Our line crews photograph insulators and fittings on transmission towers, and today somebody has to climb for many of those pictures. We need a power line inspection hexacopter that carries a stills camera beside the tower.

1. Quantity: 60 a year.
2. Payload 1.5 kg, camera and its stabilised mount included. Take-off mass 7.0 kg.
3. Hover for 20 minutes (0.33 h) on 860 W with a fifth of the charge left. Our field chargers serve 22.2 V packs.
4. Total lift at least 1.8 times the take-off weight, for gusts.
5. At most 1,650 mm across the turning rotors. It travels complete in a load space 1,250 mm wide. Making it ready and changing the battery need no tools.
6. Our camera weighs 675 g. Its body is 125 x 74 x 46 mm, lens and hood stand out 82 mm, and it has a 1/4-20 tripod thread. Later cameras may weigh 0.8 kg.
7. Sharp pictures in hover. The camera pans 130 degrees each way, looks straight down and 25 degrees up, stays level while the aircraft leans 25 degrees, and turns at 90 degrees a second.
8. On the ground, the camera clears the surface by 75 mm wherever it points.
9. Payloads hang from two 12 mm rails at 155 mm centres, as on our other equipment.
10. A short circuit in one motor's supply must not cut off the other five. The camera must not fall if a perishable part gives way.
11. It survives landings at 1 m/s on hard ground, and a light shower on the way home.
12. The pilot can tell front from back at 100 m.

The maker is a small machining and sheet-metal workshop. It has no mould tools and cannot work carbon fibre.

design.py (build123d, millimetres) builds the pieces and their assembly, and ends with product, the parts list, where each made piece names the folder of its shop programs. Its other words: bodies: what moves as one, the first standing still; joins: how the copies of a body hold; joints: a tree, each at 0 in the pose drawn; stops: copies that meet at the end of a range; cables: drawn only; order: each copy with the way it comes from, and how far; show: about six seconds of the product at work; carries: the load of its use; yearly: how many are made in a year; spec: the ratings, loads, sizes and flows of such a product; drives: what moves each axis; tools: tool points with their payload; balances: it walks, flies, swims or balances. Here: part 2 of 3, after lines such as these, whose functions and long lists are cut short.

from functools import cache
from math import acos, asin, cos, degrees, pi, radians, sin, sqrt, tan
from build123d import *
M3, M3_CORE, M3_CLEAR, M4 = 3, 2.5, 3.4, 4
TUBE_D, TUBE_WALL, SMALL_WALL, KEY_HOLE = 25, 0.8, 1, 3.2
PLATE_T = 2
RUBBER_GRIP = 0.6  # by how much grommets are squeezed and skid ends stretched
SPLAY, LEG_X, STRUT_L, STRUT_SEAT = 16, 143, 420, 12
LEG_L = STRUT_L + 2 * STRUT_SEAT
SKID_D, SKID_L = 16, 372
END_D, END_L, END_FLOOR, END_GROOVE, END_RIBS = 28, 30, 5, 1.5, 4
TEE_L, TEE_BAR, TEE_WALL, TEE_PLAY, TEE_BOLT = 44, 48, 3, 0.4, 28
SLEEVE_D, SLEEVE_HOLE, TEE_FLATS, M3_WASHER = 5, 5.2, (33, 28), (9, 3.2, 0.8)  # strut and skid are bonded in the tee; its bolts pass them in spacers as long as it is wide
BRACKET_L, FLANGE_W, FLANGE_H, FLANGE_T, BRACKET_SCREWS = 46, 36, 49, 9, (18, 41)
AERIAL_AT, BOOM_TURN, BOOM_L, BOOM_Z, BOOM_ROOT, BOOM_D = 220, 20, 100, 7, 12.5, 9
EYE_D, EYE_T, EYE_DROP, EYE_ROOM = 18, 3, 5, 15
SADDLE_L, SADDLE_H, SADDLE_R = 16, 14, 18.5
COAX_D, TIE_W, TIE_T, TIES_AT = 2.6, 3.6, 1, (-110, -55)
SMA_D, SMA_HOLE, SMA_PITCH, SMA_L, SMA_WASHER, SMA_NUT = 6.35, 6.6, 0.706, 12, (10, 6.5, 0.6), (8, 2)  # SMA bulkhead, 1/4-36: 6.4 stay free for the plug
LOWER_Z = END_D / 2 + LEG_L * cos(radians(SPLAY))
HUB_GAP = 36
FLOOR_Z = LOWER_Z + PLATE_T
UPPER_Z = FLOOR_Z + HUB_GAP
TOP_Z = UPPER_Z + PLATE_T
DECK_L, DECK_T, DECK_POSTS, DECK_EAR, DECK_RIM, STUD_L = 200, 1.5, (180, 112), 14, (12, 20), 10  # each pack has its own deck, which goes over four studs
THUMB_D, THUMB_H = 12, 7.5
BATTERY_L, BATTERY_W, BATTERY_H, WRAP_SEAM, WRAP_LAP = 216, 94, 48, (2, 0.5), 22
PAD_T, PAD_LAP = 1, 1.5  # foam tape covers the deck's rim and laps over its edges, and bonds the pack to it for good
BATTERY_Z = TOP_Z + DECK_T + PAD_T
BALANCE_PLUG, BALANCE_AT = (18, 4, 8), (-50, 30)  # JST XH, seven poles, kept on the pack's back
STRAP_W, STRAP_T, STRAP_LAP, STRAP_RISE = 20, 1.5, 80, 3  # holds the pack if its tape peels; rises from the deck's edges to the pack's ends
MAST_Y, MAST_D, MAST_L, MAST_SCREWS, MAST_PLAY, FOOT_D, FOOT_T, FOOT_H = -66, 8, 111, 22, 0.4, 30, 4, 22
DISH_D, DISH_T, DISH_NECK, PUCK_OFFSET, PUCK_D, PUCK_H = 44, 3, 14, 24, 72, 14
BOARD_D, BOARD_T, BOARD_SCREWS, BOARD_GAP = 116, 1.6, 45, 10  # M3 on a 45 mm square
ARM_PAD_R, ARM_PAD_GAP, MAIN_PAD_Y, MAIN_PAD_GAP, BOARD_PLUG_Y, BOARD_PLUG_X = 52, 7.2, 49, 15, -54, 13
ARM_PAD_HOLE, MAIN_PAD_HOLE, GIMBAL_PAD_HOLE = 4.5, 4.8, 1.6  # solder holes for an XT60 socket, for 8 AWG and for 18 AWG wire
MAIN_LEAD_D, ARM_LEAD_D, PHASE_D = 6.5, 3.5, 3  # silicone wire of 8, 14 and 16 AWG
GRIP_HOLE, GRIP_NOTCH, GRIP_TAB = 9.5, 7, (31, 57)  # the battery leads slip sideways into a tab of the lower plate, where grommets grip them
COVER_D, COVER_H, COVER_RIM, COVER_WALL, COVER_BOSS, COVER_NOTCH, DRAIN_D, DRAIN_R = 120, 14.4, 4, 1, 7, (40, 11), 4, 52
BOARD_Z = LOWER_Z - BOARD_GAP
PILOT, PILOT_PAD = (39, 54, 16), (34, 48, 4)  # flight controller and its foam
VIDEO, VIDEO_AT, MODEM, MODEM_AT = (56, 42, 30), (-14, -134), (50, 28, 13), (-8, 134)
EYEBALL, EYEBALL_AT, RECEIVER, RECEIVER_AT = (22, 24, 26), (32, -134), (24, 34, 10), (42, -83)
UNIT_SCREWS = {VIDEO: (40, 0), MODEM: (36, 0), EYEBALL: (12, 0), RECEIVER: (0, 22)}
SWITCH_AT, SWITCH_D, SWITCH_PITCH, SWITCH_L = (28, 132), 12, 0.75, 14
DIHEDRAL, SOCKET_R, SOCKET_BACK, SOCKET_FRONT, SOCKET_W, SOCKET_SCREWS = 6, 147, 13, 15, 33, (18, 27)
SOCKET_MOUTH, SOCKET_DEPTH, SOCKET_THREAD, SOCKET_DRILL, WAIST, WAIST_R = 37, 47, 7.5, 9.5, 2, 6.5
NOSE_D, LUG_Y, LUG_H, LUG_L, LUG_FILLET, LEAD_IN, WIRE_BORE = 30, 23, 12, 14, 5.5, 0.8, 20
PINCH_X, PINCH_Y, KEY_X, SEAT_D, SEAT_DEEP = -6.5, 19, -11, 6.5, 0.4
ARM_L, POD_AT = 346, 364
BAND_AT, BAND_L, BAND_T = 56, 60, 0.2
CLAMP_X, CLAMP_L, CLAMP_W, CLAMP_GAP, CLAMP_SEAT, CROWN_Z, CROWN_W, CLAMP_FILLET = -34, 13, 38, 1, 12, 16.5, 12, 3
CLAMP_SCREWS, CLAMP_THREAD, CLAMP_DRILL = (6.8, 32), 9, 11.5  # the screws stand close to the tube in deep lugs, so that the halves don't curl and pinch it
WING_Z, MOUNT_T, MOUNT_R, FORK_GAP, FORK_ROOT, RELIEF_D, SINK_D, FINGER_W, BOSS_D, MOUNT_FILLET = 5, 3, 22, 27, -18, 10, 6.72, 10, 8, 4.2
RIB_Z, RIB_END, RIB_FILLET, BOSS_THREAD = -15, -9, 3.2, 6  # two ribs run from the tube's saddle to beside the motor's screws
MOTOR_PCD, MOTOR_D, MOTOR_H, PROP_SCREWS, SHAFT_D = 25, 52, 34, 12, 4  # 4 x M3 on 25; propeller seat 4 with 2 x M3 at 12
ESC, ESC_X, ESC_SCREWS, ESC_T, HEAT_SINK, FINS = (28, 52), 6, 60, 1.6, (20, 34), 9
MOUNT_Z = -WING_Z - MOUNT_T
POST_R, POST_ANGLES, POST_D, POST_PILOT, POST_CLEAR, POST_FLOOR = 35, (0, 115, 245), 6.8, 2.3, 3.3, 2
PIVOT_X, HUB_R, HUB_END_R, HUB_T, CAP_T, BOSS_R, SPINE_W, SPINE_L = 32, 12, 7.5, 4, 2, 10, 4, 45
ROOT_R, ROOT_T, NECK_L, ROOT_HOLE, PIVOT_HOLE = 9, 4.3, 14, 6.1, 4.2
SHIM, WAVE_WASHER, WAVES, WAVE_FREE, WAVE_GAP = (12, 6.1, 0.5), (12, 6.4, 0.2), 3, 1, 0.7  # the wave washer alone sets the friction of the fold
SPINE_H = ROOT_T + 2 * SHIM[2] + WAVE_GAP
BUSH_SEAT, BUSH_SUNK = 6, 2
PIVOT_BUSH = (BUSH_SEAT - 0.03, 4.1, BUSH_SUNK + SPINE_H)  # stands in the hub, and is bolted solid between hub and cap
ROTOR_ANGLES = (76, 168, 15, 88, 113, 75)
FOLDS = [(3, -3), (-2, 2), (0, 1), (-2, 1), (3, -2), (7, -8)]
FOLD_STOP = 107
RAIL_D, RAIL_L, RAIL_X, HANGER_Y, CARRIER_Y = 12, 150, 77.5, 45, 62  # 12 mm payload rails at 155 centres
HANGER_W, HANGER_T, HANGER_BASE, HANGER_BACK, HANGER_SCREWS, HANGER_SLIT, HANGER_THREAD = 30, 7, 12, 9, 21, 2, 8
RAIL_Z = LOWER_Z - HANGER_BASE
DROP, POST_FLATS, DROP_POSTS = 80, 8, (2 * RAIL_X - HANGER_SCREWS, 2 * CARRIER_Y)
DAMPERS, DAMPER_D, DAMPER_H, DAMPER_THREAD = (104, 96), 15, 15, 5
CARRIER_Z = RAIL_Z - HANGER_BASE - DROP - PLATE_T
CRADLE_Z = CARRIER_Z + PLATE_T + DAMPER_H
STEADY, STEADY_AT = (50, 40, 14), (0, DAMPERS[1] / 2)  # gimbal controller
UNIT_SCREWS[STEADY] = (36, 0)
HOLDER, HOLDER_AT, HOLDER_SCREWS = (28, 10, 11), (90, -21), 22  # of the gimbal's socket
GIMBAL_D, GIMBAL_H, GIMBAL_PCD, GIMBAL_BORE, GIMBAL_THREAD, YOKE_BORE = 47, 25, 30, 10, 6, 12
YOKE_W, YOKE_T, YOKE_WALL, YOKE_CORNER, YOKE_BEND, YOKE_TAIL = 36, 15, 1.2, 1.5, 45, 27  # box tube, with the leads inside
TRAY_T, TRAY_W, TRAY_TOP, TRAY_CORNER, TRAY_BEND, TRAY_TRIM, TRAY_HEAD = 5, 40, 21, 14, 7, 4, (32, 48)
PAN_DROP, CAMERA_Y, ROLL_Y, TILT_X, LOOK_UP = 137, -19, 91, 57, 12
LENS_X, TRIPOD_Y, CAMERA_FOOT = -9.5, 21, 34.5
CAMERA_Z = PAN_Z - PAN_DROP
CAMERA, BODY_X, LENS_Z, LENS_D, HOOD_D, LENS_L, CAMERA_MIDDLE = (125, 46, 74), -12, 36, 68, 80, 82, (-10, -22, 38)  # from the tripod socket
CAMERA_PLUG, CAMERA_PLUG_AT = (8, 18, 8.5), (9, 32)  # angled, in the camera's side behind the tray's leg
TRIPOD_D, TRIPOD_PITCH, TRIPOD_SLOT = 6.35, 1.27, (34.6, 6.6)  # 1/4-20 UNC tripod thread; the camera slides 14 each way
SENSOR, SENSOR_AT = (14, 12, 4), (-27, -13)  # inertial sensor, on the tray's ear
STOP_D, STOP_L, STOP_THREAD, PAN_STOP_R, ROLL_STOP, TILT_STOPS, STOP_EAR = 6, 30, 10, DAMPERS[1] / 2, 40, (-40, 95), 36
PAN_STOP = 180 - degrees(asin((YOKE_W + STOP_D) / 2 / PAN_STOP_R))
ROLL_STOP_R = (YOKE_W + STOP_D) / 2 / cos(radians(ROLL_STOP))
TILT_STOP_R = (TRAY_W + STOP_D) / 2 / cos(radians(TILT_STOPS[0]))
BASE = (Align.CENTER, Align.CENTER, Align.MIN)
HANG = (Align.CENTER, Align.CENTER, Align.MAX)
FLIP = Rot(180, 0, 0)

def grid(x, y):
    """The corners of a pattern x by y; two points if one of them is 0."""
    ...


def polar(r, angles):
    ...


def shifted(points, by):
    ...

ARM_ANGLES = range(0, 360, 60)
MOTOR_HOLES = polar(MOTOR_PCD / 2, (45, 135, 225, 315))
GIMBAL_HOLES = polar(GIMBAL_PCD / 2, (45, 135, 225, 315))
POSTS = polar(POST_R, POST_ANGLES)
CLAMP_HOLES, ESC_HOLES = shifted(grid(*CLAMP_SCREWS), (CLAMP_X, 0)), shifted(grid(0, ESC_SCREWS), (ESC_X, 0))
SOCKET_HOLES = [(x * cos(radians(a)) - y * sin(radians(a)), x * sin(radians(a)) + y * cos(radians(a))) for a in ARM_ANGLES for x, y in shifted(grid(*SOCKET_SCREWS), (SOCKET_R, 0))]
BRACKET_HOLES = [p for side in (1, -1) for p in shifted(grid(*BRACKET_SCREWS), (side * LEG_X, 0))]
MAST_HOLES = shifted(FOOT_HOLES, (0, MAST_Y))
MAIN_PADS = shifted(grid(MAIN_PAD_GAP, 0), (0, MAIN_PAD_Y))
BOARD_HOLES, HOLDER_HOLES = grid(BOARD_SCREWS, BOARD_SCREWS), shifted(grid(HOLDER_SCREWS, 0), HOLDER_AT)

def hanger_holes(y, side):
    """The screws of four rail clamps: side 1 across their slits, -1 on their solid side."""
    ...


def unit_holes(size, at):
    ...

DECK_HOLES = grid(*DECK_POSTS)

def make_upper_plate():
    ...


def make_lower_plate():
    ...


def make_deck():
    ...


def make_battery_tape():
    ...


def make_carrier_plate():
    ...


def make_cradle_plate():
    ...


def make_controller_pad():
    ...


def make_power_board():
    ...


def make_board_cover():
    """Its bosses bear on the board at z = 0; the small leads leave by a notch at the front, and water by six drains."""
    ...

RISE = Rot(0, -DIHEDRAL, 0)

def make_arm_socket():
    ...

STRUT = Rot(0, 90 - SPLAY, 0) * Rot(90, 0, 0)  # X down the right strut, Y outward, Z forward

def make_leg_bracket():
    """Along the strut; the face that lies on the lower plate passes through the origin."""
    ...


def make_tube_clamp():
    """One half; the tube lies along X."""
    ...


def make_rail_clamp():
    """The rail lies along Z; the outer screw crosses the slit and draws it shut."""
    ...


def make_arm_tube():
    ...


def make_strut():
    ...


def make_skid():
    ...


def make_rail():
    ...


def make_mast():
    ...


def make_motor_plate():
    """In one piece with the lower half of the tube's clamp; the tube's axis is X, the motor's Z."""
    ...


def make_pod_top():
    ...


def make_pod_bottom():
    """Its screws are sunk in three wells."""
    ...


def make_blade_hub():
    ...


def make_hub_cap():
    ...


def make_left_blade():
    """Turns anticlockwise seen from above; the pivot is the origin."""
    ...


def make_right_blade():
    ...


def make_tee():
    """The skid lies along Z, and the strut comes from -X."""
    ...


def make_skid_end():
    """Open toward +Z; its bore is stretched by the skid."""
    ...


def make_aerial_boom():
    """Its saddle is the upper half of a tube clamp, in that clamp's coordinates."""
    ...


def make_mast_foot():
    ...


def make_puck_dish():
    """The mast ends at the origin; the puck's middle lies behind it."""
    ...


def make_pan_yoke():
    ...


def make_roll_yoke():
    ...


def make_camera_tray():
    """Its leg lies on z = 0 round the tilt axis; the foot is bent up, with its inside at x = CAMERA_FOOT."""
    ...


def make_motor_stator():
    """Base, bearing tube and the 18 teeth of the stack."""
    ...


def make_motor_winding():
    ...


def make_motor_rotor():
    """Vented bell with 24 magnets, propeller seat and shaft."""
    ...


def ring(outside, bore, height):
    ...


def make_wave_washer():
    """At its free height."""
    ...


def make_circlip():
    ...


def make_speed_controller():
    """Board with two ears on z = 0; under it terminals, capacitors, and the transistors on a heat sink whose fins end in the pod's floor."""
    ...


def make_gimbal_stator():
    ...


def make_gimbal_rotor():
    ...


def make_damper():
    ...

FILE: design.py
def cased(size, fins=0):
    """A unit in a case on z = 0, with a seam, and the tapped holes of its underside."""
    with BuildPart() as p:
        with BuildSketch():
            RectangleRounded(*size[:2], 3)
        extrude(amount=size[2])
        chamfer(p.edges().group_by(Axis.Z)[-1], 1)
        with BuildSketch(Plane.XY.offset(3)):
            Rectangle(size[0] + 2, size[1] + 2)
            RectangleRounded(size[0] - 1, size[1] - 1, 2.5, mode=Mode.SUBTRACT)
        extrude(amount=0.6, mode=Mode.SUBTRACT)
        if fins:
            with Locations((0, 0, size[2])):
                with GridLocations(size[0] / (fins + 2), 0, fins, 1):
                    Box(2.5, size[1], 5, align=HANG, mode=Mode.SUBTRACT)
        if size in UNIT_SCREWS:
            with Locations(*[Pos(x, y) * FLIP for x, y in grid(*UNIT_SCREWS[size])]):
                Hole(M3 / 2, 7)
    return p.part


def make_pilot_camera():
    with BuildPart() as p:
        add(cased(EYEBALL))
        with Locations(Pos(0, -EYEBALL[1] / 2, 15) * Rot(90, 0, 0)):
            Cylinder(7, 6, align=BASE)
            with Locations((0, 0, 6)):
                Cylinder(9, 8, align=BASE)
            with Locations((0, 0, 14)):
                Cone(4, 7.5, 2, align=HANG, mode=Mode.SUBTRACT)
    return p.part


CAMERA_PORT = Pos(BODY_X + CAMERA[0] / 2, *CAMERA_PLUG_AT) * Rot(0, 90, 0) * Rot(0, 0, 90)
PORT = (3, 7, 6)  # the nose of the camera's plug


def make_camera():
    """Its tripod socket is the origin, and it looks along -Y."""
    (w, d, h), r, hood = CAMERA, LENS_D / 2, HOOD_D / 2
    front, grip = -d / 2, BODY_X - w / 2 + 15
    with BuildPart() as p:
        with BuildSketch():
            with Locations((BODY_X, 0)):
                RectangleRounded(w, d, 9)
            with Locations((grip, front + 2)):
                RectangleRounded(28, 40, 12)
        extrude(amount=h)
        fillet(p.edges().group_by(Axis.Z)[-1], 3)
        with BuildSketch(Plane.XY.offset(h)):
            RectangleRounded(44, d - 10, 5)
        extrude(amount=12, taper=20)
        with Locations((BODY_X + w / 2 - 14, 0, h), (grip + 12, 4, h)):
            Cylinder(9, 6, align=BASE)
        with Locations((grip, front - 6, h)):
            Cylinder(5, 3, align=BASE)
        with BuildSketch(Plane.XY.offset(LENS_Z)):
            barrel = [(0, 0), (r - 4, 0), (r - 4, -8), (r - 1, -11), (r - 1, -34), (r - 2.5, -34), (r - 2.5, -38), (r, -38), (r, -52), (r - 1.5, -52), (r - 1.5, -56), (r + 1, -58),
                      (hood, -68), (hood, -LENS_L), (hood - 2, -LENS_L), (r - 5, -62), (14, -64), (0, -65)]
            Polygon(*shifted(barrel, (0, front)), align=None)
        revolve(axis=Axis((0, 0, LENS_Z), (0, 1, 0)))
        with Locations((BODY_X + 12, d / 2, h / 2 - 4)):
            Box(76, 2, 52, mode=Mode.SUBTRACT)
        with Locations(FLIP):
            Hole(TRIPOD_D / 2, 7)
        with Locations(CAMERA_PORT):
            Box(*PORT, align=HANG, mode=Mode.SUBTRACT)
    return p.part


def make_camera_plug():
    """Its nose points to -Z."""
    with BuildPart() as p:
        Box(*CAMERA_PLUG, align=BASE)
        chamfer(p.edges().group_by(Axis.Z)[-1], 1)
        Box(PORT[0] + PLUG_GRIP, PORT[1] + PLUG_GRIP, PORT[2], align=HANG)
    return p.part


def make_battery():
    with BuildPart() as p:
        with BuildSketch(Plane.YZ):
            RectangleRounded(BATTERY_W, BATTERY_H, 5, align=(Align.CENTER, Align.MIN))
        extrude(amount=BATTERY_L / 2, both=True)
        fillet(p.edges().filter_by(Axis.X, reverse=True), 3)
        for side in (1, -1):  # the wrap leaves the ends open
            with BuildSketch(Plane.YZ.offset(side * BATTERY_L / 2)):
                with Locations((0, BATTERY_H / 2)):
                    RectangleRounded(BATTERY_W - 22, BATTERY_H - 14, 10)
            extrude(amount=0.8, both=True, mode=Mode.SUBTRACT)
        with Locations(*[(0, y, BATTERY_H) for _, y in grid(0, WRAP_LAP)]):
            Box(BATTERY_L, *WRAP_SEAM, align=HANG, mode=Mode.SUBTRACT)
        with Locations((BALANCE_AT[0], BATTERY_W / 2, BALANCE_AT[1])):
            Box(*BALANCE_PLUG, align=(Align.CENTER, Align.MIN, Align.CENTER))
    return p.part


def make_battery_strap():
    """Lengthwise round the pack and its deck, whose underside is on z = 0; it laps on top."""
    high = DECK_T + PAD_T + BATTERY_H
    with BuildPart() as p:
        for t, mode in ((STRAP_T, Mode.ADD), (0, Mode.SUBTRACT)):
            near, far = DECK_L / 2, BATTERY_L / 2 + t
            with BuildSketch(Plane.XZ):
                Polygon((-near, -t), (near, -t), (far, STRAP_RISE - t), (far, high + t), (-far, high + t), (-far, STRAP_RISE - t), align=None)
            extrude(amount=STRAP_W / 2, both=True, mode=mode)
        with Locations((0, 0, high)):
            Box(STRAP_LAP, STRAP_W, 2 * STRAP_T, align=BASE)
    return p.part


def make_puck():
    with BuildPart() as p:
        with BuildSketch(Plane.XZ) as s:
            Polygon((0, 0), (PUCK_D / 2 - 5, 0), (PUCK_D / 2, 4), (PUCK_D / 2, PUCK_H - 1), (0, PUCK_H), align=None)
            fillet(s.vertices().group_by(Axis.X)[-1], 3)
            with Locations((PUCK_D / 2 - 7, PUCK_H - 0.6)):
                Circle(0.8, mode=Mode.SUBTRACT)
        revolve(axis=Axis.Z)
    return p.part


QS8, XT60 = (26, 13, 34, 18), (16, 8, 16, 8)  # width, thickness, length of plug and of socket
PLUG_GRIP, PLUG_NOSE, PLUG_STROKE = 0.06, 8, 25


def plug_sketch(w, t):
    with BuildSketch() as s:
        Rectangle(w, t)
        chamfer(s.vertices().group_by(Axis.X)[0], t / 4)
    return s.sketch


def make_plug(w, t, length, _):
    """Its mouth is on z = 0, and its leads leave toward -Z."""
    with BuildPart() as p:
        extrude(plug_sketch(w, t), -length)
        extrude(plug_sketch(w - 3, t - 3), -PLUG_NOSE, mode=Mode.SUBTRACT)
        with Locations(*[(0, y, -length + z) for _, y in grid(0, t) for z in (2, 4.5, 7)]):
            Box(w - 8, 1, 1.5, mode=Mode.SUBTRACT)
    return p.part


def make_plug_socket(w, t, _, length, grip=PLUG_GRIP):
    with BuildPart() as p:
        extrude(plug_sketch(w, t), length)
        extrude(plug_sketch(w - 3 + grip, t - 3 + grip), -PLUG_NOSE)
    return p.part


def make_board_socket():
    with BuildPart() as p:
        add(make_plug_socket(*XT60))
        with Locations(*[(x, 0, XT60[3]) for x, _ in grid(ARM_PAD_GAP, 0)]):
            Cylinder(ARM_PAD_HOLE / 2 - 0.1, 3, align=BASE)
    return p.part


def make_gimbal_socket():
    """In a holder that is screwed down by its +Y face."""
    with BuildPart() as p:
        add(make_plug_socket(*XT60))
        Box(HOLDER[0], HOLDER[2], HOLDER[1], align=BASE)
        with Locations(*[Pos(x, HOLDER[2] / 2, HOLDER[1] / 2) * Rot(-90, 0, 0) for x, _ in grid(HOLDER_SCREWS, 0)]):
            Hole(M3 / 2, 7)
    return p.part


def make_cable_tie():
    """Round a strut, which lies along X, and the coaxial lead on its +Y side."""
    r, small = TUBE_D / 2, COAX_D / 2 + 0.2
    touch = degrees(acos((r - small) / (r + small)))
    with BuildPart() as p:
        for t, mode in ((TIE_T, Mode.ADD), (0, Mode.SUBTRACT)):
            with BuildSketch(Plane.YZ):
                Circle(r + t)
                with Locations((r + small, 0)):
                    Circle(small + t)
                Polygon(*polar(r + t, (touch, -touch)), *shifted(polar(small + t, (-touch, touch)), (r + small, 0)), align=None)
            extrude(amount=TIE_W / 2, both=True, mode=mode)
        with Locations((0, 0, r + TIE_T / 2)):
            Box(6, 6, 4, align=BASE)
    return p.part


def make_aerial():
    """SMA stem through the boom's eye from z = 0 up, radome below."""
    with BuildPart() as p:
        with BuildSketch(Plane.XZ) as s:
            Polygon((0, -62), (10, -62), (10, -9), (6, -5), (6, 0), (SMA_D / 2, 0), (SMA_D / 2, SMA_L), (0, SMA_L), align=None)
            fillet(s.vertices().sort_by_distance((10, -62))[0], 3)
        revolve(axis=Axis.Z)
    return p.part


def make_grommet(hole, bore, length, lip=1.5):
    """Lines a cable hole; its lip lies on z = 0."""
    with BuildPart() as p:
        Cylinder((hole + RUBBER_GRIP) / 2, length, align=HANG)
        Cylinder(hole / 2 + lip, lip, align=BASE)
        Hole(bore / 2)
    return p.part


def make_switch():
    with BuildPart() as p:
        with BuildSketch(Plane.XZ):
            Polygon((0, -SWITCH_L), (SWITCH_D / 2, -SWITCH_L), (SWITCH_D / 2, 0), (7, 0), (7, 1), (6, 1.8), (4.5, 1.8), (4.5, 3), (0, 3), align=None)
        revolve(axis=Axis.Z)
        with Locations(*[(x, 0, -SWITCH_L) for x, _ in grid(4, 0)]):
            Box(2, 0.6, 5, align=HANG)
    return p.part


def hexagon(flats, height, bore):
    with BuildPart() as p:
        with BuildSketch():
            RegularPolygon(flats / 2, 6, major_radius=False)
            Circle(bore / 2, mode=Mode.SUBTRACT)
        extrude(amount=height)
    return p.part


def standoff(flats, length, stud):
    """Tapped at its foot, with a stud on top."""
    with BuildPart() as p:
        with BuildSketch():
            RegularPolygon(flats / 2, 6, major_radius=False)
        extrude(amount=length)
        Cylinder(M3 / 2, length + stud, align=BASE)
        with Locations(FLIP):
            Hole(M3 / 2, STOP_THREAD)
    return p.part


def make_stop_post():
    with BuildPart() as p:
        Cylinder(STOP_D / 2, STOP_L, align=BASE)
        with Locations(FLIP):
            Hole(M3 / 2, STOP_THREAD)
    return p.part


def make_thumb_nut():
    with BuildPart() as p:
        with BuildSketch(Plane.XY.offset(THUMB_H)):
            Circle(THUMB_D / 2)
            with PolarLocations(THUMB_D / 2, 16):
                Circle(0.5, mode=Mode.SUBTRACT)
        extrude(amount=-THUMB_H / 2)
        Cylinder(THUMB_D / 3, THUMB_H, align=BASE)
        Hole(M3 / 2)
    return p.part


def make_locknut(d, flats, shoulder, height):
    with BuildPart() as p:
        add(hexagon(flats, shoulder, d))
        Cylinder(0.47 * flats, height, align=BASE)
        Hole(d / 2)
    return p.part


@cache
def screw(head, d, length):
    """A cap, button, sunk or pan head on z = 0, the shank toward -Z."""
    r = d / 2
    crown = {"cap": [(r, 0), (0.917 * d, 0), (0.917 * d, 0.9 * d), (0.83 * d, d), (0, d)],
             "button": [(r, 0), (0.95 * d, 0), (0.95 * d, 0.08 * d), (0.75 * d, 0.35 * d), (0.39 * d, 0.55 * d), (0, 0.55 * d)],
             "sunk": [(r, -0.62 * d), (1.12 * d, 0), (0, 0)],
             "pan": [(r, 0), (0.94 * d, 0), (0.94 * d, 0.45 * d), (0.64 * d, 0.8 * d), (0, 0.8 * d)]}[head]
    with BuildPart() as p:
        with BuildSketch(Plane.XZ):
            Polygon((0, -length), (r - 0.3, -length), (r, 0.3 - length), *crown, align=None)
        revolve(axis=Axis.Z)
        with BuildSketch(Plane.XY.offset(crown[-1][1])):
            RegularPolygon(d / 3, 6, major_radius=False)
        extrude(amount=-0.35 * d, mode=Mode.SUBTRACT)
    return p.part


# ---------------------------------------------------------------- places
SOCKETS = [Rot(0, 0, a) * Pos(SOCKET_R, 0, FLOOR_Z + HUB_GAP / 2) for a in ARM_ANGLES]
ARMS = [s * RISE for s in SOCKETS]
PODS = [a * Pos(POD_AT, 0, 0) for a in ARMS]
MOTORS = [p * Pos(0, 0, -WING_Z) for p in PODS]
ROTORS = [m * Rot(0, 0, a) for m, a in zip(MOTORS, ROTOR_ANGLES)]
HUBS = [r * Pos(0, 0, MOTOR_H) for r in ROTORS]
PIVOTS = [h * Rot(0, 0, a) * Pos(PIVOT_X, 0, HUB_T) for h in HUBS for a in (0, 180)]
FOLD = [f for pair in FOLDS for f in pair]
BLADES = [p * Pos(0, 0, SHIM[2] + ROOT_T / 2) * Rot(0, 0, f) for p, f in zip(PIVOTS, FOLD)]
LEFT, RIGHT = (0, 1, 4, 5, 8, 9), (2, 3, 6, 7, 10, 11)  # the blades of each hand
FRONT = 4  # the arms from this one on look ahead, and are marked red
LEGS = [Rot(0, 0, a) * Pos(LEG_X, 0, LOWER_Z) * STRUT for a in (0, 180)]
TEES = [leg * Pos(LEG_L, 0, 0) for leg in LEGS]
BOOMS = [leg * Pos(AERIAL_AT, 0, 0) * Rot(BOOM_TURN - 90, 0, 0) for leg in LEGS]
AERIALS = [b * Pos(EYE_DROP, BOOM_L, BOOM_Z) * Rot(0, -90, 0) for b in BOOMS]
NOSES = [a * Pos(SOCKET_MOUTH, 0, 0) for a in ARMS] + [leg * Pos(BRACKET_L, 0, 0) for leg in LEGS]
CLAMPS = [p * Pos(CLAMP_X, 0, 0) for p in PODS]
TUBE_ENDS = [a * Pos(SOCKET_MOUTH - SOCKET_DEPTH + ARM_L, 0, 0) for a in ARMS]
STRUT_BOLTS, SKID_BOLTS = [t * Pos(-TEE_BOLT, 0, 0) for t in TEES], [t * Rot(-90, 0, 0) for t in TEES]
TEE_FACES = [(place, flats / 2) for pair in zip(STRUT_BOLTS, SKID_BOLTS) for place, flats in zip(pair, TEE_FLATS)]
ALONG_X, ALONG_Z = Rot(0, 90, 0), Rot(0, -90, 0)  # turn Z into X, and X into Z
PAN_MOTOR = Pos(0, 0, CRADLE_Z) * FLIP
CROSSING = Pos(0, CAMERA_Y, CAMERA_Z)
ROLL_MOTOR = CROSSING * Pos(0, ROLL_Y + GIMBAL_H, 0) * Rot(90, 0, 0)
TILT_MOTOR = CROSSING * Pos(TILT_X + GIMBAL_H, 0, 0) * Rot(0, -90, 0)
GIMBAL_MOTORS = [PAN_MOTOR, ROLL_MOTOR, TILT_MOTOR]
YOKES = [m * Pos(0, 0, GIMBAL_H) * Rot(0, 0, a) for m, a in zip(GIMBAL_MOTORS, (-90, 0, 180 + LOOK_UP))]
SEATS = [m * Pos(0, 0, -t) * FLIP for m, t in zip(GIMBAL_MOTORS, (PLATE_T, YOKE_WALL, YOKE_WALL))]  # the faces that the stators' screws bear on
STOPS = [Pos(0, y) for y in (PAN_STOP_R, ROLL_STOP_R, -TILT_STOP_R)]  # from each motor
STOP_POSTS = [m * at for m, at in zip(GIMBAL_MOTORS, STOPS)]
STOP_SEATS = [seat * FLIP * at * FLIP for seat, at in zip(SEATS, STOPS)]
TRAY_FACE = YOKES[2] * Pos(0, 0, TRAY_T)
SIGHT = CROSSING * Rot(-LOOK_UP, 0, 0)
TRIPOD = SIGHT * Pos(LENS_X, TRIPOD_Y, -CAMERA_FOOT)
MAST_Z = TOP_Z + FOOT_T
PUCK = Pos(0, MAST_Y + PUCK_OFFSET, MAST_Z + MAST_L + DISH_T)
MAIN_PLUG = Pos(-58, 30, 718) * Rot(0, 20, 0) * Rot(0, 0, 40)
SWING_AT, SWING_AXIS, SWING = (-43, 105, 666), (0.97, -0.02, 0.24), 134
MAIN_SOCKET = Pos(SWING_AT) * Location((0, 0, 0), SWING_AXIS, SWING) * Pos(SWING_AT).inverse() * MAIN_PLUG * Pos(0, 0, PLUG_STROKE)
ARM_PLUGS = [Rot(0, 0, a) * Pos(ARM_PAD_R, 0, BOARD_Z + XT60[3]) * Rot(0, 0, 90) * FLIP for a in ARM_ANGLES]
GIMBAL_PLUG = Pos(HOLDER_AT[0], HOLDER_AT[1] - HOLDER[1] / 2, CARRIER_Z + PLATE_T + HOLDER[2] / 2) * Rot(-90, 0, 0)


def on(z, points, down=False):
    """Places on a level: screws go in from above, or from below if down."""
    return [Pos(x, y, z) * FLIP if down else Pos(x, y, z) for x, y in points]


def each(places, z, points, down=False):
    return [place * spot for place in places for spot in on(z, points, down)]


def rail_clamps(y, up):
    """The slits look outward; the bases up or down."""
    return [Pos(px, py, RAIL_Z) * Rot(0, 0, 0 if px > 0 else 180) * Rot(90 * up, 0, 0) for px, py in grid(2 * RAIL_X, 2 * y)]


if __name__ == "__main__":
    socket, bracket, clamp, rail_clamp = make_arm_socket(), make_leg_bracket(), make_tube_clamp(), make_rail_clamp()
    arm, strut, skid, rail, tee, skid_end, boom = make_arm_tube(), make_strut(), make_skid(), make_rail(), make_tee(), make_skid_end(), make_aerial_boom()
    motor_plate, pod_top, pod_bottom, esc = make_motor_plate(), make_pod_top(), make_pod_bottom(), make_speed_controller()
    stator, winding, rotor, bearing, circlip = make_motor_stator(), make_motor_winding(), make_motor_rotor(), ring(9, SHAFT_D, 4), make_circlip()
    hub, cap, left_blade, right_blade = make_blade_hub(), make_hub_cap(), make_left_blade(), make_right_blade()
    pivot_bush, shim, wave_washer, pivot_nut = ring(*PIVOT_BUSH), ring(*SHIM), make_wave_washer(), make_locknut(M4, 7, 3.2, 5)
    band, tie, locknut = ring(TUBE_D + 2 * BAND_T, TUBE_D, BAND_L), make_cable_tie(), make_locknut(M3, 5.5, 2.4, 4)
    aerial, aerial_washer, aerial_nut = make_aerial(), ring(*SMA_WASHER), hexagon(*SMA_NUT, SMA_D)
    deck_post, board_post, thumb_nut = standoff(5.5, HUB_GAP, STUD_L), hexagon(5.5, BOARD_GAP, M3), make_thumb_nut()
    gimbal_stator, gimbal_rotor, damper, drop_post, stop_post = make_gimbal_stator(), make_gimbal_rotor(), make_damper(), standoff(POST_FLATS, DROP, 6), make_stop_post()
    grommet, tube_grommet = make_grommet(WIRE_BORE, 15, 4), make_grommet(TUBE_D - 2 * TUBE_WALL, 20, 4, 0.5)
    lead_grommet, tee_washer, arm_plug, board_socket = make_grommet(GRIP_HOLE, MAIN_LEAD_D, PLATE_T), ring(*M3_WASHER), make_plug(*XT60), make_board_socket()
    strut_sleeve, skid_sleeve = [ring(SLEEVE_D, 3.2, length) for length in TEE_FLATS]
    m3x8, m3x6 = screw("button", M3, 8), screw("button", M3, 6)
    assembly = Compound(children=[
        Pos(0, 0, LOWER_Z) * make_lower_plate(),  # Lower plate-1
        Pos(0, 0, UPPER_Z) * make_upper_plate(),  # Upper plate-1
        *[place * socket for place in SOCKETS],  # Arm socket
        *[place * m3x8 for place in on(LOWER_Z, SOCKET_HOLES, True) + on(TOP_Z, SOCKET_HOLES)],  # Socket screw
        *[a * Pos(-SOCKET_BACK - 1.5, 0, 0) * ALONG_Z * grommet for a in ARMS],  # Grommet
        *[a * Pos(SOCKET_MOUTH - SOCKET_DEPTH, 0, 0) * arm for a in ARMS],  # Arm tube
        *[end * ALONG_X * tube_grommet for end in TUBE_ENDS],  # Tube grommet
        *[n * Pos(PINCH_X, PINCH_Y, LUG_H / 2 - SEAT_DEEP) * screw("cap", M3, 12) for n in NOSES],  # Pinch screw
        *[n * Pos(KEY_X, 0, NOSE_D / 2 - SEAT_DEEP) * screw("cap", M3, 5) for n in NOSES],  # Key screw
        *[a * Pos(BAND_AT + k * BAND_L, 0, 0) * ALONG_X * band for a in ARMS[FRONT:] for k in (0, 2)],  # White tape
        *[a * Pos(BAND_AT + k * BAND_L, 0, 0) * ALONG_X * band for a in ARMS[FRONT:] for k in (1, 3)],  # Red tape
        *[place * clamp for place in CLAMPS + [b * FLIP for b in BOOMS]],  # Tube clamp
        *[place * screw("cap", M3, 20) for place in each(CLAMPS, CLAMP_SEAT, grid(*CLAMP_SCREWS))],  # Clamp screw
        *[c * Pos(0, 0, CROWN_Z) * screw("cap", M3, 6) for c in CLAMPS],  # Mount key screw
        *[p * motor_plate for p in PODS],  # Motor plate
        *[m * stator for m in MOTORS],  # Motor stator
        *[m * winding for m in MOTORS],  # Motor winding
        *[m * Pos(0, 0, z) * bearing for m in MOTORS for z in (2, 16)],  # Motor bearing
        *[r * rotor for r in ROTORS],  # Motor rotor
        *[r * Pos(0, 0, 1.4) * circlip for r in ROTORS],  # Motor circlip
        *[place * screw("sunk", M3, 6) for place in each(PODS, MOUNT_Z, MOTOR_HOLES, True)],  # Motor screw
        *[p * Pos(ESC_X, 0, RIB_Z) * esc for p in PODS],  # Speed controller
        *[place * m3x6 for place in each(PODS, RIB_Z - ESC_T, ESC_HOLES, True)],  # Controller screw
        *[p * pod_top for p in PODS],  # Pod top
        *[p * pod_bottom for p in PODS],  # Pod bottom
        *[place * screw("pan", 2.9, 13) for place in each(PODS, MOUNT_Z - POST_FLOOR, POSTS, True)],  # Pod screw
        *[h * hub for h in HUBS[:FRONT]],  # Black hub
        *[h * hub for h in HUBS[FRONT:]],  # Red hub
        *[h * Pos(0, 0, HUB_T + SPINE_H) * cap for h in HUBS[:FRONT]],  # Black cap
        *[h * Pos(0, 0, HUB_T + SPINE_H) * cap for h in HUBS[FRONT:]],  # Red cap
        *[place * screw("button", M3, 16) for place in each(HUBS, HUB_T + SPINE_H + CAP_T, grid(0, PROP_SCREWS))],  # Hub screw
        *[p * Pos(0, 0, -BUSH_SUNK) * pivot_bush for p in PIVOTS],  # Pivot bush
        *[p * Pos(0, 0, z) * shim for z in (0, SHIM[2] + ROOT_T) for p in PIVOTS],  # Friction washer
        *[p * Pos(0, 0, SPINE_H - WAVE_GAP) * wave_washer for p in PIVOTS],  # Wave washer
        *[p * Pos(0, 0, -HUB_T) * FLIP * screw("button", M4, 18) for p in PIVOTS],  # Pivot screw
        *[p * Pos(0, 0, SPINE_H + CAP_T) * pivot_nut for p in PIVOTS],  # Pivot nut
        *[BLADES[k] * left_blade for k in LEFT],  # Left blade
        *[BLADES[k] * right_blade for k in RIGHT],  # Right blade
        *[leg * bracket for leg in LEGS],  # Leg bracket
        *[place * m3x8 for place in on(FLOOR_Z, BRACKET_HOLES)],  # Bracket screw
        *[leg * Pos(STRUT_SEAT, 0, 0) * strut for leg in LEGS],  # Strut
        *[t * tee for t in TEES],  # Tee
        *[t * Rot(0, 0, 90) * ALONG_Z * Pos(-SKID_L / 2, 0, 0) * skid for t in TEES],  # Skid
        *[t * turn * Pos(0, 0, -SKID_L / 2 - END_FLOOR) * skid_end for t in TEES for turn in (Pos(), FLIP)],  # Skid end
        *[place * Pos(0, 0, -TEE_FLATS[0] / 2) * strut_sleeve for place in STRUT_BOLTS],  # Strut spacer
        *[place * Pos(0, 0, -TEE_FLATS[1] / 2) * skid_sleeve for place in SKID_BOLTS],  # Skid spacer
        *[place * turn * Pos(0, 0, z) * tee_washer for place, z in TEE_FACES for turn in (Pos(), FLIP)],  # Tee washer
        *[place * Pos(0, 0, z + M3_WASHER[2]) * screw("cap", M3, 40) for place, z in TEE_FACES[::2]],  # Strut bolt
        *[place * Pos(0, 0, z + M3_WASHER[2]) * screw("cap", M3, 35) for place, z in TEE_FACES[1::2]],  # Skid bolt
        *[place * FLIP * Pos(0, 0, z + M3_WASHER[2]) * locknut for place, z in TEE_FACES],  # Tee nut
        *[b * boom for b in BOOMS],  # Aerial boom
        *[place * screw("cap", M3, 35) for place in each(BOOMS, SADDLE_H, grid(*CLAMP_SCREWS))],  # Boom bolt
        *[place * Rot(0, 0, 90) * locknut for place in each(BOOMS, -CLAMP_SEAT, grid(*CLAMP_SCREWS), True)],  # Boom nut
        *[a * aerial for a in AERIALS],  # Aerial
        *[a * Pos(0, 0, EYE_T) * aerial_washer for a in AERIALS],  # Aerial washer
        *[a * Pos(0, 0, EYE_T + SMA_WASHER[2]) * aerial_nut for a in AERIALS],  # Aerial nut
        *[b * Pos(x, 0, 0) * tie for b in BOOMS for x in TIES_AT],  # Cable tie
        *[place * board_post for place in on(BOARD_Z, BOARD_HOLES)],  # Board standoff
        Pos(0, 0, BOARD_Z) * Rot(0, 180, 0) * make_power_board(),  # Power board-1
        *[place * board_socket for place in ARM_PLUGS],  # Board socket
        *[place * arm_plug for place in ARM_PLUGS],  # Arm plug
        *[place * lead_grommet for place in on(FLOOR_Z, MAIN_PADS)],  # Lead grommet
        *[place * m3x6 for place in on(FLOOR_Z, BOARD_HOLES)],  # Standoff screw
        Pos(0, 0, BOARD_Z - BOARD_T) * make_board_cover(),  # Board cover-1
        *[place * screw("button", M3, 20) for place in on(BOARD_Z - BOARD_T - COVER_H, BOARD_HOLES, True)],  # Board screw
        Pos(0, 0, FLOOR_Z) * make_controller_pad(),  # Controller pad-1
        Pos(0, 0, FLOOR_Z + PILOT_PAD[2]) * cased(PILOT),  # Flight controller-1
        Pos(*VIDEO_AT, FLOOR_Z) * cased(VIDEO, fins=9),  # Video transmitter-1
        Pos(*MODEM_AT, FLOOR_Z) * cased(MODEM),  # Telemetry modem-1
        Pos(*EYEBALL_AT, FLOOR_Z) * make_pilot_camera(),  # Pilot camera-1
        *[place * m3x8 for place in on(LOWER_Z, unit_holes(VIDEO, VIDEO_AT) + unit_holes(MODEM, MODEM_AT) + unit_holes(EYEBALL, EYEBALL_AT), True)],  # Radio screw
        Pos(*SWITCH_AT, TOP_Z) * make_switch(),  # Safety switch-1
        Pos(*SWITCH_AT, UPPER_Z) * FLIP * hexagon(14, 2, SWITCH_D),  # Switch nut-1
        *[place * deck_post for place in on(FLOOR_Z, DECK_HOLES)],  # Deck standoff
        Pos(0, 0, TOP_Z) * make_deck(),  # Deck-1
        *[place * m3x8 for place in on(LOWER_Z, DECK_HOLES, True)],  # Deck screw
        *[place * thumb_nut for place in on(TOP_Z + DECK_T, DECK_HOLES)],  # Deck nut
        Pos(*RECEIVER_AT, TOP_Z) * cased(RECEIVER),  # Receiver-1
        *[place * m3x8 for place in on(UPPER_Z, unit_holes(RECEIVER, RECEIVER_AT), True)],  # Receiver screw
        Pos(0, MAST_Y, TOP_Z) * make_mast_foot(),  # Mast foot-1
        *[place * screw("button", M3, 12) for place in on(MAST_Z, MAST_HOLES)],  # Mast bolt
        *[place * locknut for place in on(UPPER_Z, MAST_HOLES, True)],  # Mast nut
        Pos(0, MAST_Y, MAST_Z) * ALONG_Z * make_mast(),  # Mast-1
        Pos(0, MAST_Y, MAST_Z + MAST_L) * make_puck_dish(),  # Puck dish-1
        PUCK * make_puck(),  # Navigation puck-1
        Pos(0, 0, TOP_Z + DECK_T) * make_battery_tape(),  # Battery tape-1
        Pos(0, 0, BATTERY_Z) * make_battery(),  # Battery-1
        Pos(0, 0, TOP_Z) * make_battery_strap(),  # Battery strap-1
        MAIN_PLUG * make_plug(*QS8),  # Battery plug-1
        MAIN_SOCKET * make_plug_socket(*QS8, grip=0),  # Battery socket-1
        GIMBAL_PLUG * arm_plug,  # Gimbal plug-1
        GIMBAL_PLUG * make_gimbal_socket(),  # Gimbal socket-1
        *[place * m3x8 for place in on(CARRIER_Z, HOLDER_HOLES, True)],  # Holder screw
        *[place * rail_clamp for place in rail_clamps(HANGER_Y, 1) + rail_clamps(CARRIER_Y, -1)],  # Rail clamp
        *[place * m3x8 for place in on(FLOOR_Z, hanger_holes(HANGER_Y, -1))],  # Hanger screw

        *[place * screw("cap", M3, 20) for place in on(FLOOR_Z, hanger_holes(HANGER_Y, 1)) + on(RAIL_Z - HANGER_BASE, hanger_holes(CARRIER_Y, 1), True)],  # Rail screw
        *[Pos(x, -RAIL_L / 2, RAIL_Z) * Rot(0, 0, 90) * rail for x in (-RAIL_X, RAIL_X)],  # Rail
        Pos(0, 0, CARRIER_Z) * make_carrier_plate(),  # Carrier plate-1
        *[place * drop_post for place in on(CARRIER_Z + PLATE_T, grid(*DROP_POSTS))],  # Gimbal post
        *[place * m3x8 for place in on(CARRIER_Z, grid(*DROP_POSTS), True)],  # Post screw
        *[place * damper for place in on(CARRIER_Z + PLATE_T, grid(*DAMPERS))],  # Damper
        *[place * m3x6 for place in on(CRADLE_Z + PLATE_T, grid(*DAMPERS)) + on(CARRIER_Z, grid(*DAMPERS), True)],  # Damper screw
        Pos(0, 0, CRADLE_Z) * make_cradle_plate(),  # Cradle plate-1
        Pos(*STEADY_AT, CRADLE_Z + PLATE_T) * cased(STEADY),  # Gimbal controller-1
        *[place * m3x8 for place in on(CRADLE_Z, unit_holes(STEADY, STEADY_AT), True)],  # Gimbal controller screw
        *[m * gimbal_stator for m in GIMBAL_MOTORS],  # Gimbal stator
        *[y * Pos(0, 0, -GIMBAL_H) * gimbal_rotor for y in YOKES],  # Gimbal rotor
        *[place * m3x6 for place in each(SEATS, 0, GIMBAL_HOLES)],  # Stator screw
        *[place * m3x6 for place in each(YOKES[:2], YOKE_WALL, GIMBAL_HOLES)],  # Yoke screw
        *[place * screw("button", M3, 10) for place in each([TRAY_FACE], 0, GIMBAL_HOLES)],  # Tray screw
        *[place * stop_post for place in STOP_POSTS],  # Stop post
        *[place * m3x8 for place in STOP_SEATS],  # Stop screw
        SEATS[0] * make_grommet(YOKE_BORE, GIMBAL_BORE, PLATE_T),  # Plate bush-1
        TRAY_FACE * make_grommet(YOKE_BORE, GIMBAL_BORE, TRAY_T),  # Tray bush-1
        YOKES[0] * make_pan_yoke(),  # Pan yoke-1
        YOKES[1] * make_roll_yoke(),  # Roll yoke-1
        YOKES[2] * make_camera_tray(),  # Camera tray-1
        TRAY_FACE * Pos(SENSOR_AT) * cased(SENSOR),  # Inertial sensor-1
        TRIPOD * make_camera(),  # Camera-1
        TRIPOD * CAMERA_PORT * make_camera_plug(),  # Camera plug-1
        TRIPOD * Pos(0, 0, -TRAY_T) * FLIP * screw("button", TRIPOD_D, 10),  # Camera screw-1
    ])


# ---------------------------------------------------------------- product
def made(folder, material, finish, **more):
    return {"folder": folder, "material": material, "finish": finish, **more}


def unit(name, finish, grams, material="ABS", **more):
    return {"bought": name, "finish": finish, "material": material, "grams": grams, **more}


def tapped(points, start, end, d=M3, pitch=0.5, male=False):
    return [{"male": male, "d": d, "pitch": pitch, "from": [x, y, start], "to": [x, y, end]} for x, y in points]


def cased_unit(name, finish, grams, size):
    return unit(name, finish, grams, "aluminium 6061-T6", threads=tapped(grid(*UNIT_SCREWS[size]), 0, 7))


def copies(name, first, count=1):
    """Names of count copies, from the one after first."""
    return [f"{name}-{first + k + 1}" for k in range(count)]


def share(name, k, count=1):
    """The copies that belong to the k-th arm, leg or motor."""
    return copies(name, k * count, count)


def spot(place, *point):
    return [round(v, 3) for v in (place * Pos(*point)).position]


def way(place, *direction):
    return [round(v, 5) for v in ((place * Pos(*direction)).position - place.position).normalized()]


def put(names, place=Pos(), towards=(0, 0, 1), travel=60):
    return {"put": names, "from": way(place, *towards), "travel": travel}


def cable(d, colour, *stops):
    """Each stop: body, place, and a point and a direction in that place."""
    return {"d": d, "finish": colour + " plastic", "through": [[body, spot(place, *point), way(place, *heading)] for body, place, point, heading in stops]}


def lead(d, colour, *stops, place=Pos()):
    """A cable that stays on the frame."""
    return cable(d, colour, *[("frame", place, *stop) for stop in stops])


UP, DOWN, OUT, IN, BACK, AHEAD = (0, 0, 1), (0, 0, -1), (1, 0, 0), (-1, 0, 0), (0, 1, 0), (0, -1, 0)
WORLD = Pos()
ALUMINIUM, BLACK = "aluminium 6061-T6", "black anodised aluminium"
PLATE, DARK = "aluminium 7075-T6", "#303236 anodised aluminium"
MOTOR = "brushless outrunner motor 4612, 320 rpm/V, 22.2 V 25 A"
GIMBAL_MOTOR = "hollow-shaft brushless gimbal motor 4108 with magnetic encoder, 12 V 0.6 A, 0.35 N m/A, 10 ohm"
BLADE = "folding carbon propeller blade 19 x 6.5 with a 6 mm eye, from a weighed and balanced pair, "
HUB_NAMES = copies("Black hub", 0, FRONT) + copies("Red hub", 0, 6 - FRONT)
CAP_NAMES = copies("Black cap", 0, FRONT) + copies("Red cap", 0, 6 - FRONT)
BLADE_NAMES = [f"Left blade-{LEFT.index(k) + 1}" if k in LEFT else f"Right blade-{RIGHT.index(k) + 1}" for k in range(12)]
GIMBAL_ARMS = ("Pan yoke-1", "Roll yoke-1", "Camera tray-1")
FOLD_NAMES = [f"blade {k // 2 + 1}{'ab'[k % 2]}" for k in range(12)]
# Each screw that goes into metal without a locknut is set with medium-strength thread locker, which is no piece here
# Tube clamps and key screws are drawn up to 0.4 N m, and the pivots' nuts to 2 N m on their bushes; a blade then folds at about 0.1 N m
SCREWS = {"ISO7380 M3x8": ["Socket screw", "Bracket screw", "Radio screw", "Deck screw", "Receiver screw", "Hanger screw", "Holder screw", "Post screw", "Gimbal controller screw", "Stop screw"],
          "ISO7380 M3x6": ["Controller screw", "Standoff screw", "Damper screw", "Stator screw", "Yoke screw"], "ISO7380 M3x10": ["Tray screw"], "ISO7380 M3x12": ["Mast bolt"], "ISO7380 M3x16": ["Hub screw"], "ISO7380 M3x20": ["Board screw"],
          "ISO7380 M4x18": ["Pivot screw"], "ISO4762 M3x5": ["Key screw"], "ISO4762 M3x6": ["Mount key screw"], "ISO4762 M3x12": ["Pinch screw"], "ISO4762 M3x20": ["Rail screw", "Clamp screw"],
          "ISO4762 M3x35": ["Skid bolt", "Boom bolt"], "ISO4762 M3x40": ["Strut bolt"], "ISO10642 M3x6": ["Motor screw"], "TAPPING 2.9x13": ["Pod screw"],
          "ISO10511 M3": ["Tee nut", "Boom nut", "Mast nut"], "ISO10511 M4": ["Pivot nut"]}

pieces = {
    "Lower plate": made("lower_plate", PLATE, DARK),
    "Upper plate": made("upper_plate", PLATE, "#45484d anodised aluminium"),
    "Deck": made("deck", PLATE, DARK),
    "Carrier plate": made("carrier_plate", PLATE, DARK),
    "Cradle plate": made("cradle_plate", PLATE, DARK),
    "Arm socket": made("arm_socket", ALUMINIUM, "aluminium"),
    "Leg bracket": made("leg_bracket", ALUMINIUM, "aluminium"),
    "Tube clamp": made("tube_clamp", ALUMINIUM, BLACK),
    "Rail clamp": made("rail_clamp", ALUMINIUM, BLACK),
    "Arm tube": made("arm_tube", ALUMINIUM, "#2b2c2f anodised aluminium"),
    "Strut": made("strut", ALUMINIUM, "#2b2c2f anodised aluminium"),
    "Skid": made("skid", ALUMINIUM, "#2b2c2f anodised aluminium"),
    "Rail": made("rail", ALUMINIUM, "#2b2c2f anodised aluminium"),
    "Mast": made("mast", ALUMINIUM, "#2b2c2f anodised aluminium"),
    "Motor plate": made("motor_plate", ALUMINIUM, BLACK),
    "Pod top": made("pod_top", "PA12", "#f3f2ee plastic"),
    "Pod bottom": made("pod_bottom", "PA12", "#f3f2ee plastic"),
    "Black hub": made("blade_hub", "aluminium 7075-T6", BLACK),
    "Red hub": made("blade_hub", "aluminium 7075-T6", "#b81f2d anodised aluminium"),
    "Black cap": made("hub_cap", "aluminium 7075-T6", BLACK),
    "Red cap": made("hub_cap", "aluminium 7075-T6", "#b81f2d anodised aluminium"),
    "Tee": made("tee", "PA12", "black plastic"),
    "Board cover": made("board_cover", "PA12", "black plastic"),
    "Aerial boom": made("aerial_boom", "PA12", "black plastic"),
    "Mast foot": made("mast_foot", "PA12", "black plastic"),
    "Puck dish": made("puck_dish", "PA12", "black plastic"),
    "Pan yoke": made("pan_yoke", "aluminium 6063-T6", BLACK),
    "Roll yoke": made("roll_yoke", "aluminium 6063-T6", BLACK),
    "Camera tray": made("camera_tray", "aluminium 5052-H32", BLACK),
    "Battery tape": made("battery_tape", "foam", "black rubber"),
    "Controller pad": made("controller_pad", "foam", "black rubber"),
    "Power board": made("power_board", "FR4", "green plastic"),
    "Motor stator": unit(MOTOR, "blackened steel", 70, "electrical steel M270-35A", threads=tapped(MOTOR_HOLES, 0, 4)),
    "Motor winding": unit(MOTOR, "copper", 42, "copper"),
    "Motor bearing": unit(MOTOR, "steel", 1, "bearing steel 100Cr6"),
    "Motor rotor": unit(MOTOR, BLACK, 66, ALUMINIUM, threads=tapped(grid(0, PROP_SCREWS), MOTOR_H, MOTOR_H - 7)),
    "Motor circlip": unit(MOTOR, "blackened steel", 0.1, "spring steel"),
    "Left blade": unit(BLADE + "anticlockwise", "#45484e plastic", 16, "carbon fibre"),
    "Right blade": unit(BLADE + "clockwise", "#45484e plastic", 16, "carbon fibre"),
    "Pivot bush": unit("ground steel bush 6 x 4.1 x 8", "steel", 0.9, "stainless steel 304"),
    "Wave washer": unit("light wave spring washer 6.4 x 12 x 0.2, 1 high when free, 190 N/mm: 55 N as fitted", "steel", 0.13, "stainless spring steel 301", flexible=True),
    "Friction washer": unit("shim washer 6 x 12 x 0.5, acetal", "white plastic", 0.06, "acetal (POM)"),
    "Skid end": unit("ribbed rubber end for a 16 mm skid", "#34322f rubber", 14, "rubber EPDM"),
    "Speed controller": unit("opto speed controller (ESC) 22.2 V 40 A with finned heat sink, its current limit set to 25 A", "#1d4f91 plastic", 40, "FR4"),
    "Gimbal stator": unit(GIMBAL_MOTOR, BLACK, 55, ALUMINIUM, threads=tapped(GIMBAL_HOLES, 0, GIMBAL_THREAD)),
    "Gimbal rotor": unit(GIMBAL_MOTOR, "#34363a anodised aluminium", 40, ALUMINIUM, threads=tapped(GIMBAL_HOLES, GIMBAL_H, GIMBAL_H - GIMBAL_THREAD)),
    "Gimbal controller": cased_unit("three-axis brushless gimbal controller 12 V, limited to 1.2 A a motor", BLACK, 28, STEADY),
    "Inertial sensor": unit("gimbal inertial sensor module (IMU) 5 V", "black plastic", 3),
    "Damper": unit("silicone vibration mount 15 x 15, M3 female both ends", "#2c2c2e rubber", 3.5, "silicone", threads=tapped([(0, 0)], 0, DAMPER_THREAD) + tapped([(0, 0)], DAMPER_H, DAMPER_H - DAMPER_THREAD)),
    "Camera": unit("Micro Four Thirds camera (410 g) with 14-140 mm zoom lens (265 g), 12 V adapter, 1/4-20 socket", "#1e1f21 plastic", 675, threads=tapped([(0, 0)], 0, 7, TRIPOD_D, TRIPOD_PITCH)),
    "Camera plug": unit("angled camera plug for supply, video and release", "black plastic", 3, "PVC"),
    "Camera screw": unit("camera screw 1/4-20 x 10", "steel", 4, "stainless steel 304", threads=tapped([(0, 0)], 0, -10, TRIPOD_D, TRIPOD_PITCH, True)),
    "Battery": unit("lithium polymer battery pack 6S 22.2 V 16 Ah 15C, with balance lead", "#1478dc plastic", 1950, "PVC"),  # a flight pack has no cut-off: a trip would stop all six rotors
    "Battery plug": unit("QS8-S anti-spark plug 120 A, 180 A peak", "#e3b02c plastic", 14, "PA6"),
    "Battery socket": unit("QS8 socket 120 A, 180 A peak", "#e3b02c plastic", 12, "PA6"),
    "Board socket": unit("XT60 socket for a board, 30 A, 60 A peak", "#e3b02c plastic", 3, "PA6"),
    "Arm plug": unit("XT60 plug 30 A, 60 A peak", "#e3b02c plastic", 3.5, "PA6"),
    "Gimbal plug": unit("XT60 plug 30 A, 60 A peak", "#d9822b plastic", 3.5, "PA6"),
    "Gimbal socket": unit("XT60 socket in a holder with M3 inserts", "#d9822b plastic", 6, "PA6",
                          threads=[{"male": False, "d": M3, "pitch": 0.5, "from": [x, HOLDER[2] / 2, HOLDER[1] / 2], "to": [x, HOLDER[2] / 2 - 7, HOLDER[1] / 2]} for x, _ in grid(HOLDER_SCREWS, 0)]),
    "Flight controller": unit("cased flight controller with gyros, barometer and buzzer, 5 V 0.5 A", "#3a3c40 plastic", 45),
    "Navigation puck": unit("GNSS receiver with compass, 5 V", "#f4f1ea plastic", 40, "ASA"),
    "Receiver": unit("2.4 GHz radio control receiver with its own aerial and M3 inserts, 5 V", "#e8e8e6 plastic", 12, threads=tapped(grid(*UNIT_SCREWS[RECEIVER]), 0, 7)),
    "Telemetry modem": cased_unit("900 MHz telemetry modem, 5 V 0.5 A", BLACK, 25, MODEM),
    "Video transmitter": cased_unit("5.8 GHz video transmitter, 12 V 0.4 A", "#4a4d54 anodised aluminium", 60, VIDEO),
    "Pilot camera": cased_unit("pilot camera 12 V 0.1 A", BLACK, 14, EYEBALL),
    "Aerial": unit("stub aerial with SMA bulkhead", "black plastic", 14, threads=tapped([(0, 0)], SMA_L, 1, SMA_D, SMA_PITCH, True)),  # one for 900 MHz and one for 5.8 GHz
    "Aerial washer": unit("toothed lock washer for an SMA bulkhead", "steel", 0.2, "stainless steel 304"),
    "Aerial nut": unit("SMA bulkhead nut 1/4-36", "steel", 0.4, "stainless steel 304", threads=tapped([(0, 0)], 0, SMA_NUT[1], SMA_D, SMA_PITCH)),
    "Safety switch": unit("sealed push switch 12 mm, 5 V, the safety stop", "steel", 5, "stainless steel 304", threads=tapped([(0, 0)], 0, -SWITCH_L, SWITCH_D, SWITCH_PITCH, True)),
    "Switch nut": unit("panel nut M12 x 0.75", "steel", 1, "stainless steel 304", threads=tapped([(0, 0)], 0, 2, SWITCH_D, SWITCH_PITCH)),
    "Deck standoff": unit("hexagon standoff M3 x 36, male and female", BLACK, 2.5, ALUMINIUM, threads=tapped([(0, 0)], 0, STOP_THREAD) + tapped([(0, 0)], HUB_GAP + STUD_L, HUB_GAP, male=True)),
    "Deck nut": unit("knurled thumb nut M3 with a nylon locking insert", BLACK, 1.5, ALUMINIUM, threads=tapped([(0, 0)], 0, THUMB_H)),
    "Gimbal post": unit("hexagon standoff M3 x 80, 8 across flats, male and female", BLACK, 12, ALUMINIUM, threads=tapped([(0, 0)], 0, STOP_THREAD) + tapped([(0, 0)], DROP + 6, DROP, male=True)),
    "Stop post": unit("round standoff M3 x 30, 6 across, female", BLACK, 2, ALUMINIUM, threads=tapped([(0, 0)], 0, STOP_THREAD)),
    "Board standoff": unit("hexagon standoff M3 x 10, female", "aluminium", 0.5, ALUMINIUM, threads=tapped([(0, 0)], 0, BOARD_GAP)),
    "Tee washer": unit("large washer ISO 7093 M3", "steel", 0.35, "stainless steel 304"),
    "Strut spacer": unit("round spacer 5 x 3.2 x 33", "aluminium", 1.1, ALUMINIUM),
    "Skid spacer": unit("round spacer 5 x 3.2 x 28", "aluminium", 0.9, ALUMINIUM),
    "Cable tie": unit("cable tie 3.6 x 140, weatherproof", "black plastic", 0.5, "PA6", flexible=True),
    "Battery strap": unit("hook-and-loop strap 20 x 610, hooks on one side and loops on the other", "black plastic", 8, "PA6", flexible=True),
    "Grommet": unit("push-in cable grommet for a 20 mm hole", "black rubber", 1.2, "rubber EPDM"),
    "Tube grommet": unit("push-in cable grommet for the end of a 25 mm tube", "black rubber", 0.8, "rubber EPDM"),
    "Lead grommet": unit("split cable grommet for a 9.5 mm hole, that grips a 6.5 mm lead", "black rubber", 0.3, "rubber EPDM"),
    "Plate bush": unit("push-in cable grommet for a 12 mm hole in a 2 mm panel", "black rubber", 0.4, "rubber EPDM"),
    "Tray bush": unit("push-in cable grommet for a 12 mm hole in a 5 mm panel", "black rubber", 0.5, "rubber EPDM"),
    "White tape": unit("reflective adhesive tape 60 mm, white", "#e9ebf0 plastic", 1, "PVC", flexible=True),
    "Red tape": unit("reflective adhesive tape 60 mm, red", "#e2322d plastic", 1, "PVC", flexible=True),
    **{name: {"bought": standard} for standard, names in SCREWS.items() for name in names},
}

bodies = {
    "frame": ["Lower plate-1"],
    **{f"rotor {k + 1}": [*share("Motor rotor", k), *share("Motor circlip", k), HUB_NAMES[k], CAP_NAMES[k], *share("Friction washer", k + 6, 2),
                          *[copy for name in ("Hub screw", "Pivot screw", "Pivot bush", "Pivot nut", "Wave washer", "Friction washer") for copy in share(name, k, 2)]] for k in range(6)},
    **{name: [blade] for name, blade in zip(FOLD_NAMES, BLADE_NAMES)},
    "pan": ["Gimbal rotor-1", "Pan yoke-1", "Gimbal stator-2", "Stop post-2", "Stop screw-2", *share("Yoke screw", 0, 4), *share("Stator screw", 1, 4)],
    "roll": ["Gimbal rotor-2", "Roll yoke-1", "Gimbal stator-3", "Stop post-3", "Stop screw-3", *share("Yoke screw", 1, 4), *share("Stator screw", 2, 4)],
    "tilt": ["Gimbal rotor-3", "Camera tray-1", "Camera-1", "Camera plug-1", "Camera screw-1", "Inertial sensor-1", "Tray bush-1", *share("Tray screw", 0, 4)],
    "plug": ["Battery plug-1"],
    "socket": ["Battery socket-1"],
}

joins = [
    *[[f"Arm tube-{k}", other, "clamp"] for k in range(1, 7) for other in (f"Arm socket-{k}", f"Tube clamp-{k}", f"Motor plate-{k}")],
    *[[f"Strut-{k}", other, "clamp"] for k in (1, 2) for other in (f"Leg bracket-{k}", f"Tube clamp-{k + 6}", f"Aerial boom-{k}")],
    *[[f"{tube}-{k}", f"Tee-{k}", "glue"] for tube in ("Strut", "Skid") for k in (1, 2)],
    *[[f"Rail-{k % 4 // 2 + 1}", f"Rail clamp-{k + 1}", "clamp"] for k in range(8)],
    *[[f"Grommet-{k}", f"Arm socket-{k}", "press"] for k in range(1, 7)],
    *[[f"Tube grommet-{k}", f"Arm tube-{k}", "press"] for k in range(1, 7)],
    *[[f"Lead grommet-{k}", "Lower plate-1", "press"] for k in (1, 2)],
    *[[f"Cable tie-{k + 1}", f"Strut-{k // 2 + 1}", "tie"] for k in range(4)],
    ["Battery strap-1", "Deck-1", "tie"], ["Battery strap-1", "Battery-1", "tie"],
    *[[f"Board socket-{k}", "Power board-1", "solder"] for k in range(1, 7)],
    ["Plate bush-1", "Cradle plate-1", "press"], ["Tray bush-1", "Camera tray-1", "press"],
    *[[f"{tape}-{k + 1}", f"Arm tube-{FRONT + 1 + k // 2}", "glue"] for tape in ("White tape", "Red tape") for k in range(4)],
    *[[f"Skid end-{k + 1}", f"Skid-{k // 2 + 1}", "press"] for k in range(4)],
    ["Battery tape-1", "Deck-1", "glue"], ["Battery tape-1", "Battery-1", "glue"],
    ["Controller pad-1", "Lower plate-1", "glue"], ["Flight controller-1", "Controller pad-1", "glue"], ["Inertial sensor-1", "Camera tray-1", "glue"],
    ["Navigation puck-1", "Puck dish-1", "glue"],  # these four by double-sided tape
    ["Mast-1", "Mast foot-1", "glue"], ["Mast-1", "Puck dish-1", "glue"],
    # Plugs hold by their sprung contacts and come apart by hand
    ["Camera plug-1", "Camera-1", "press"], ["Gimbal plug-1", "Gimbal socket-1", "press"], *[[f"Arm plug-{k}", f"Board socket-{k}", "press"] for k in range(1, 7)],
]

# From stop to stop; the controller keeps to 150 each way in pan, 30 in roll, and 30 up and 90 down in tilt
GIMBAL_RANGES = {"pan": [-round(PAN_STOP), round(PAN_STOP)], "roll": [-ROLL_STOP, ROLL_STOP], "tilt": [LOOK_UP + stop for stop in TILT_STOPS]}
joints = [
    *[{"name": f"rotor {k + 1}", "type": "hinge", "on": "frame", "moves": f"rotor {k + 1}", "at": spot(MOTORS[k], 0, 0, 10), "axis": way(MOTORS[k], *UP)} for k in range(6)],
    *[{"name": name, "type": "hinge", "on": f"rotor {k // 2 + 1}", "moves": name, "at": spot(BLADES[k], 0, 0, 0), "axis": way(BLADES[k], *UP),
       "range": [-FOLD_STOP - FOLD[k], FOLD_STOP - FOLD[k]], "holds_by": [f"Friction washer-{k + 13}", BLADE_NAMES[k]]} for k, name in enumerate(FOLD_NAMES)],
    *[{"name": name, "type": "hinge", "on": base, "moves": name, "at": spot(motor, 0, 0, 10), "axis": axis, "range": GIMBAL_RANGES[name]}
      for name, base, motor, axis in zip(GIMBAL_RANGES, ("frame", "pan", "roll"), GIMBAL_MOTORS, (UP, BACK, OUT))],
    {"name": "plug", "type": "turn-slide", "on": "frame", "moves": "plug", "at": SWING_AT, "axis": way(MAIN_SOCKET, *UP), "about": way(WORLD, *SWING_AXIS),
     "range": {"slide": [0, PLUG_STROKE], "turn": [0, SWING]}, "slack": True, "holds_by": "hand"},
    {"name": "socket", "type": "hinge", "on": "frame", "moves": "socket", "at": spot(MAIN_SOCKET, 0, 0, QS8[3]), "axis": way(MAIN_SOCKET, *UP), "range": [-30, 30], "slack": True, "holds_by": "hand"},
]


def arm_cables(k):
    """Plus and minus from the arm's plug, and the signal, through socket, tube and their grommets; three phases from the speed controller to the motor."""
    turn, arm, pod = Rot(0, 0, ARM_ANGLES[k]), ARMS[k], PODS[k]
    middle, rear, front, z = FLOOR_Z + HUB_GAP / 2, ESC_X - ESC[0] / 2, ESC_X + ESC[0] / 2, RIB_Z - ESC_T - 2
    power = [cable(ARM_LEAD_D, colour, ("frame", ARM_PLUGS[k], (side * ARM_PAD_GAP / 2, 0, -XT60[2]), DOWN), ("frame", turn, (ARM_PAD_R + 14, side * 3, middle + 8), OUT), ("frame", arm, (-22, side * 2, -2), OUT),
                   ("frame", arm, (40, side * 2, -2), OUT), ("frame", pod, (-70, side * 2, -4), OUT), ("frame", pod, (-30, side * 2, -6.5), (1, 0, -0.25)), ("frame", pod, (rear, side * 2.5, z), (1, 0, -0.4)))
             for colour, side in POLES]
    edge = min(PILOT[0] / 2 / max(abs(cos(radians(ARM_ANGLES[k]))), 0.01), PILOT[1] / 2 / max(abs(sin(radians(ARM_ANGLES[k]))), 0.01))
    signal = cable(1.6, "white", ("frame", turn, (edge, 0, middle - 2), OUT), ("frame", turn, (ARM_PAD_R + 16, 0, middle + 1), OUT), ("frame", arm, (-22, 0, 2), OUT), ("frame", arm, (40, 0, 2), OUT),
                   ("frame", pod, (-90, 5, -2), OUT), ("frame", pod, (-30, 5, -6), (1, 0, -0.3)), ("frame", pod, (rear, 6.5, z), (1, 0, -0.4)))
    phases = [lead(PHASE_D, "black", ((front, y / 2, z), OUT), ((30, y * 0.9, -11), (0, y / 30, 1)), ((sqrt(MOUNT_R ** 2 - y ** 2), y, -3), IN), place=pod) for y in (-15, 12, 17)]
    return [*power, signal, *phases]
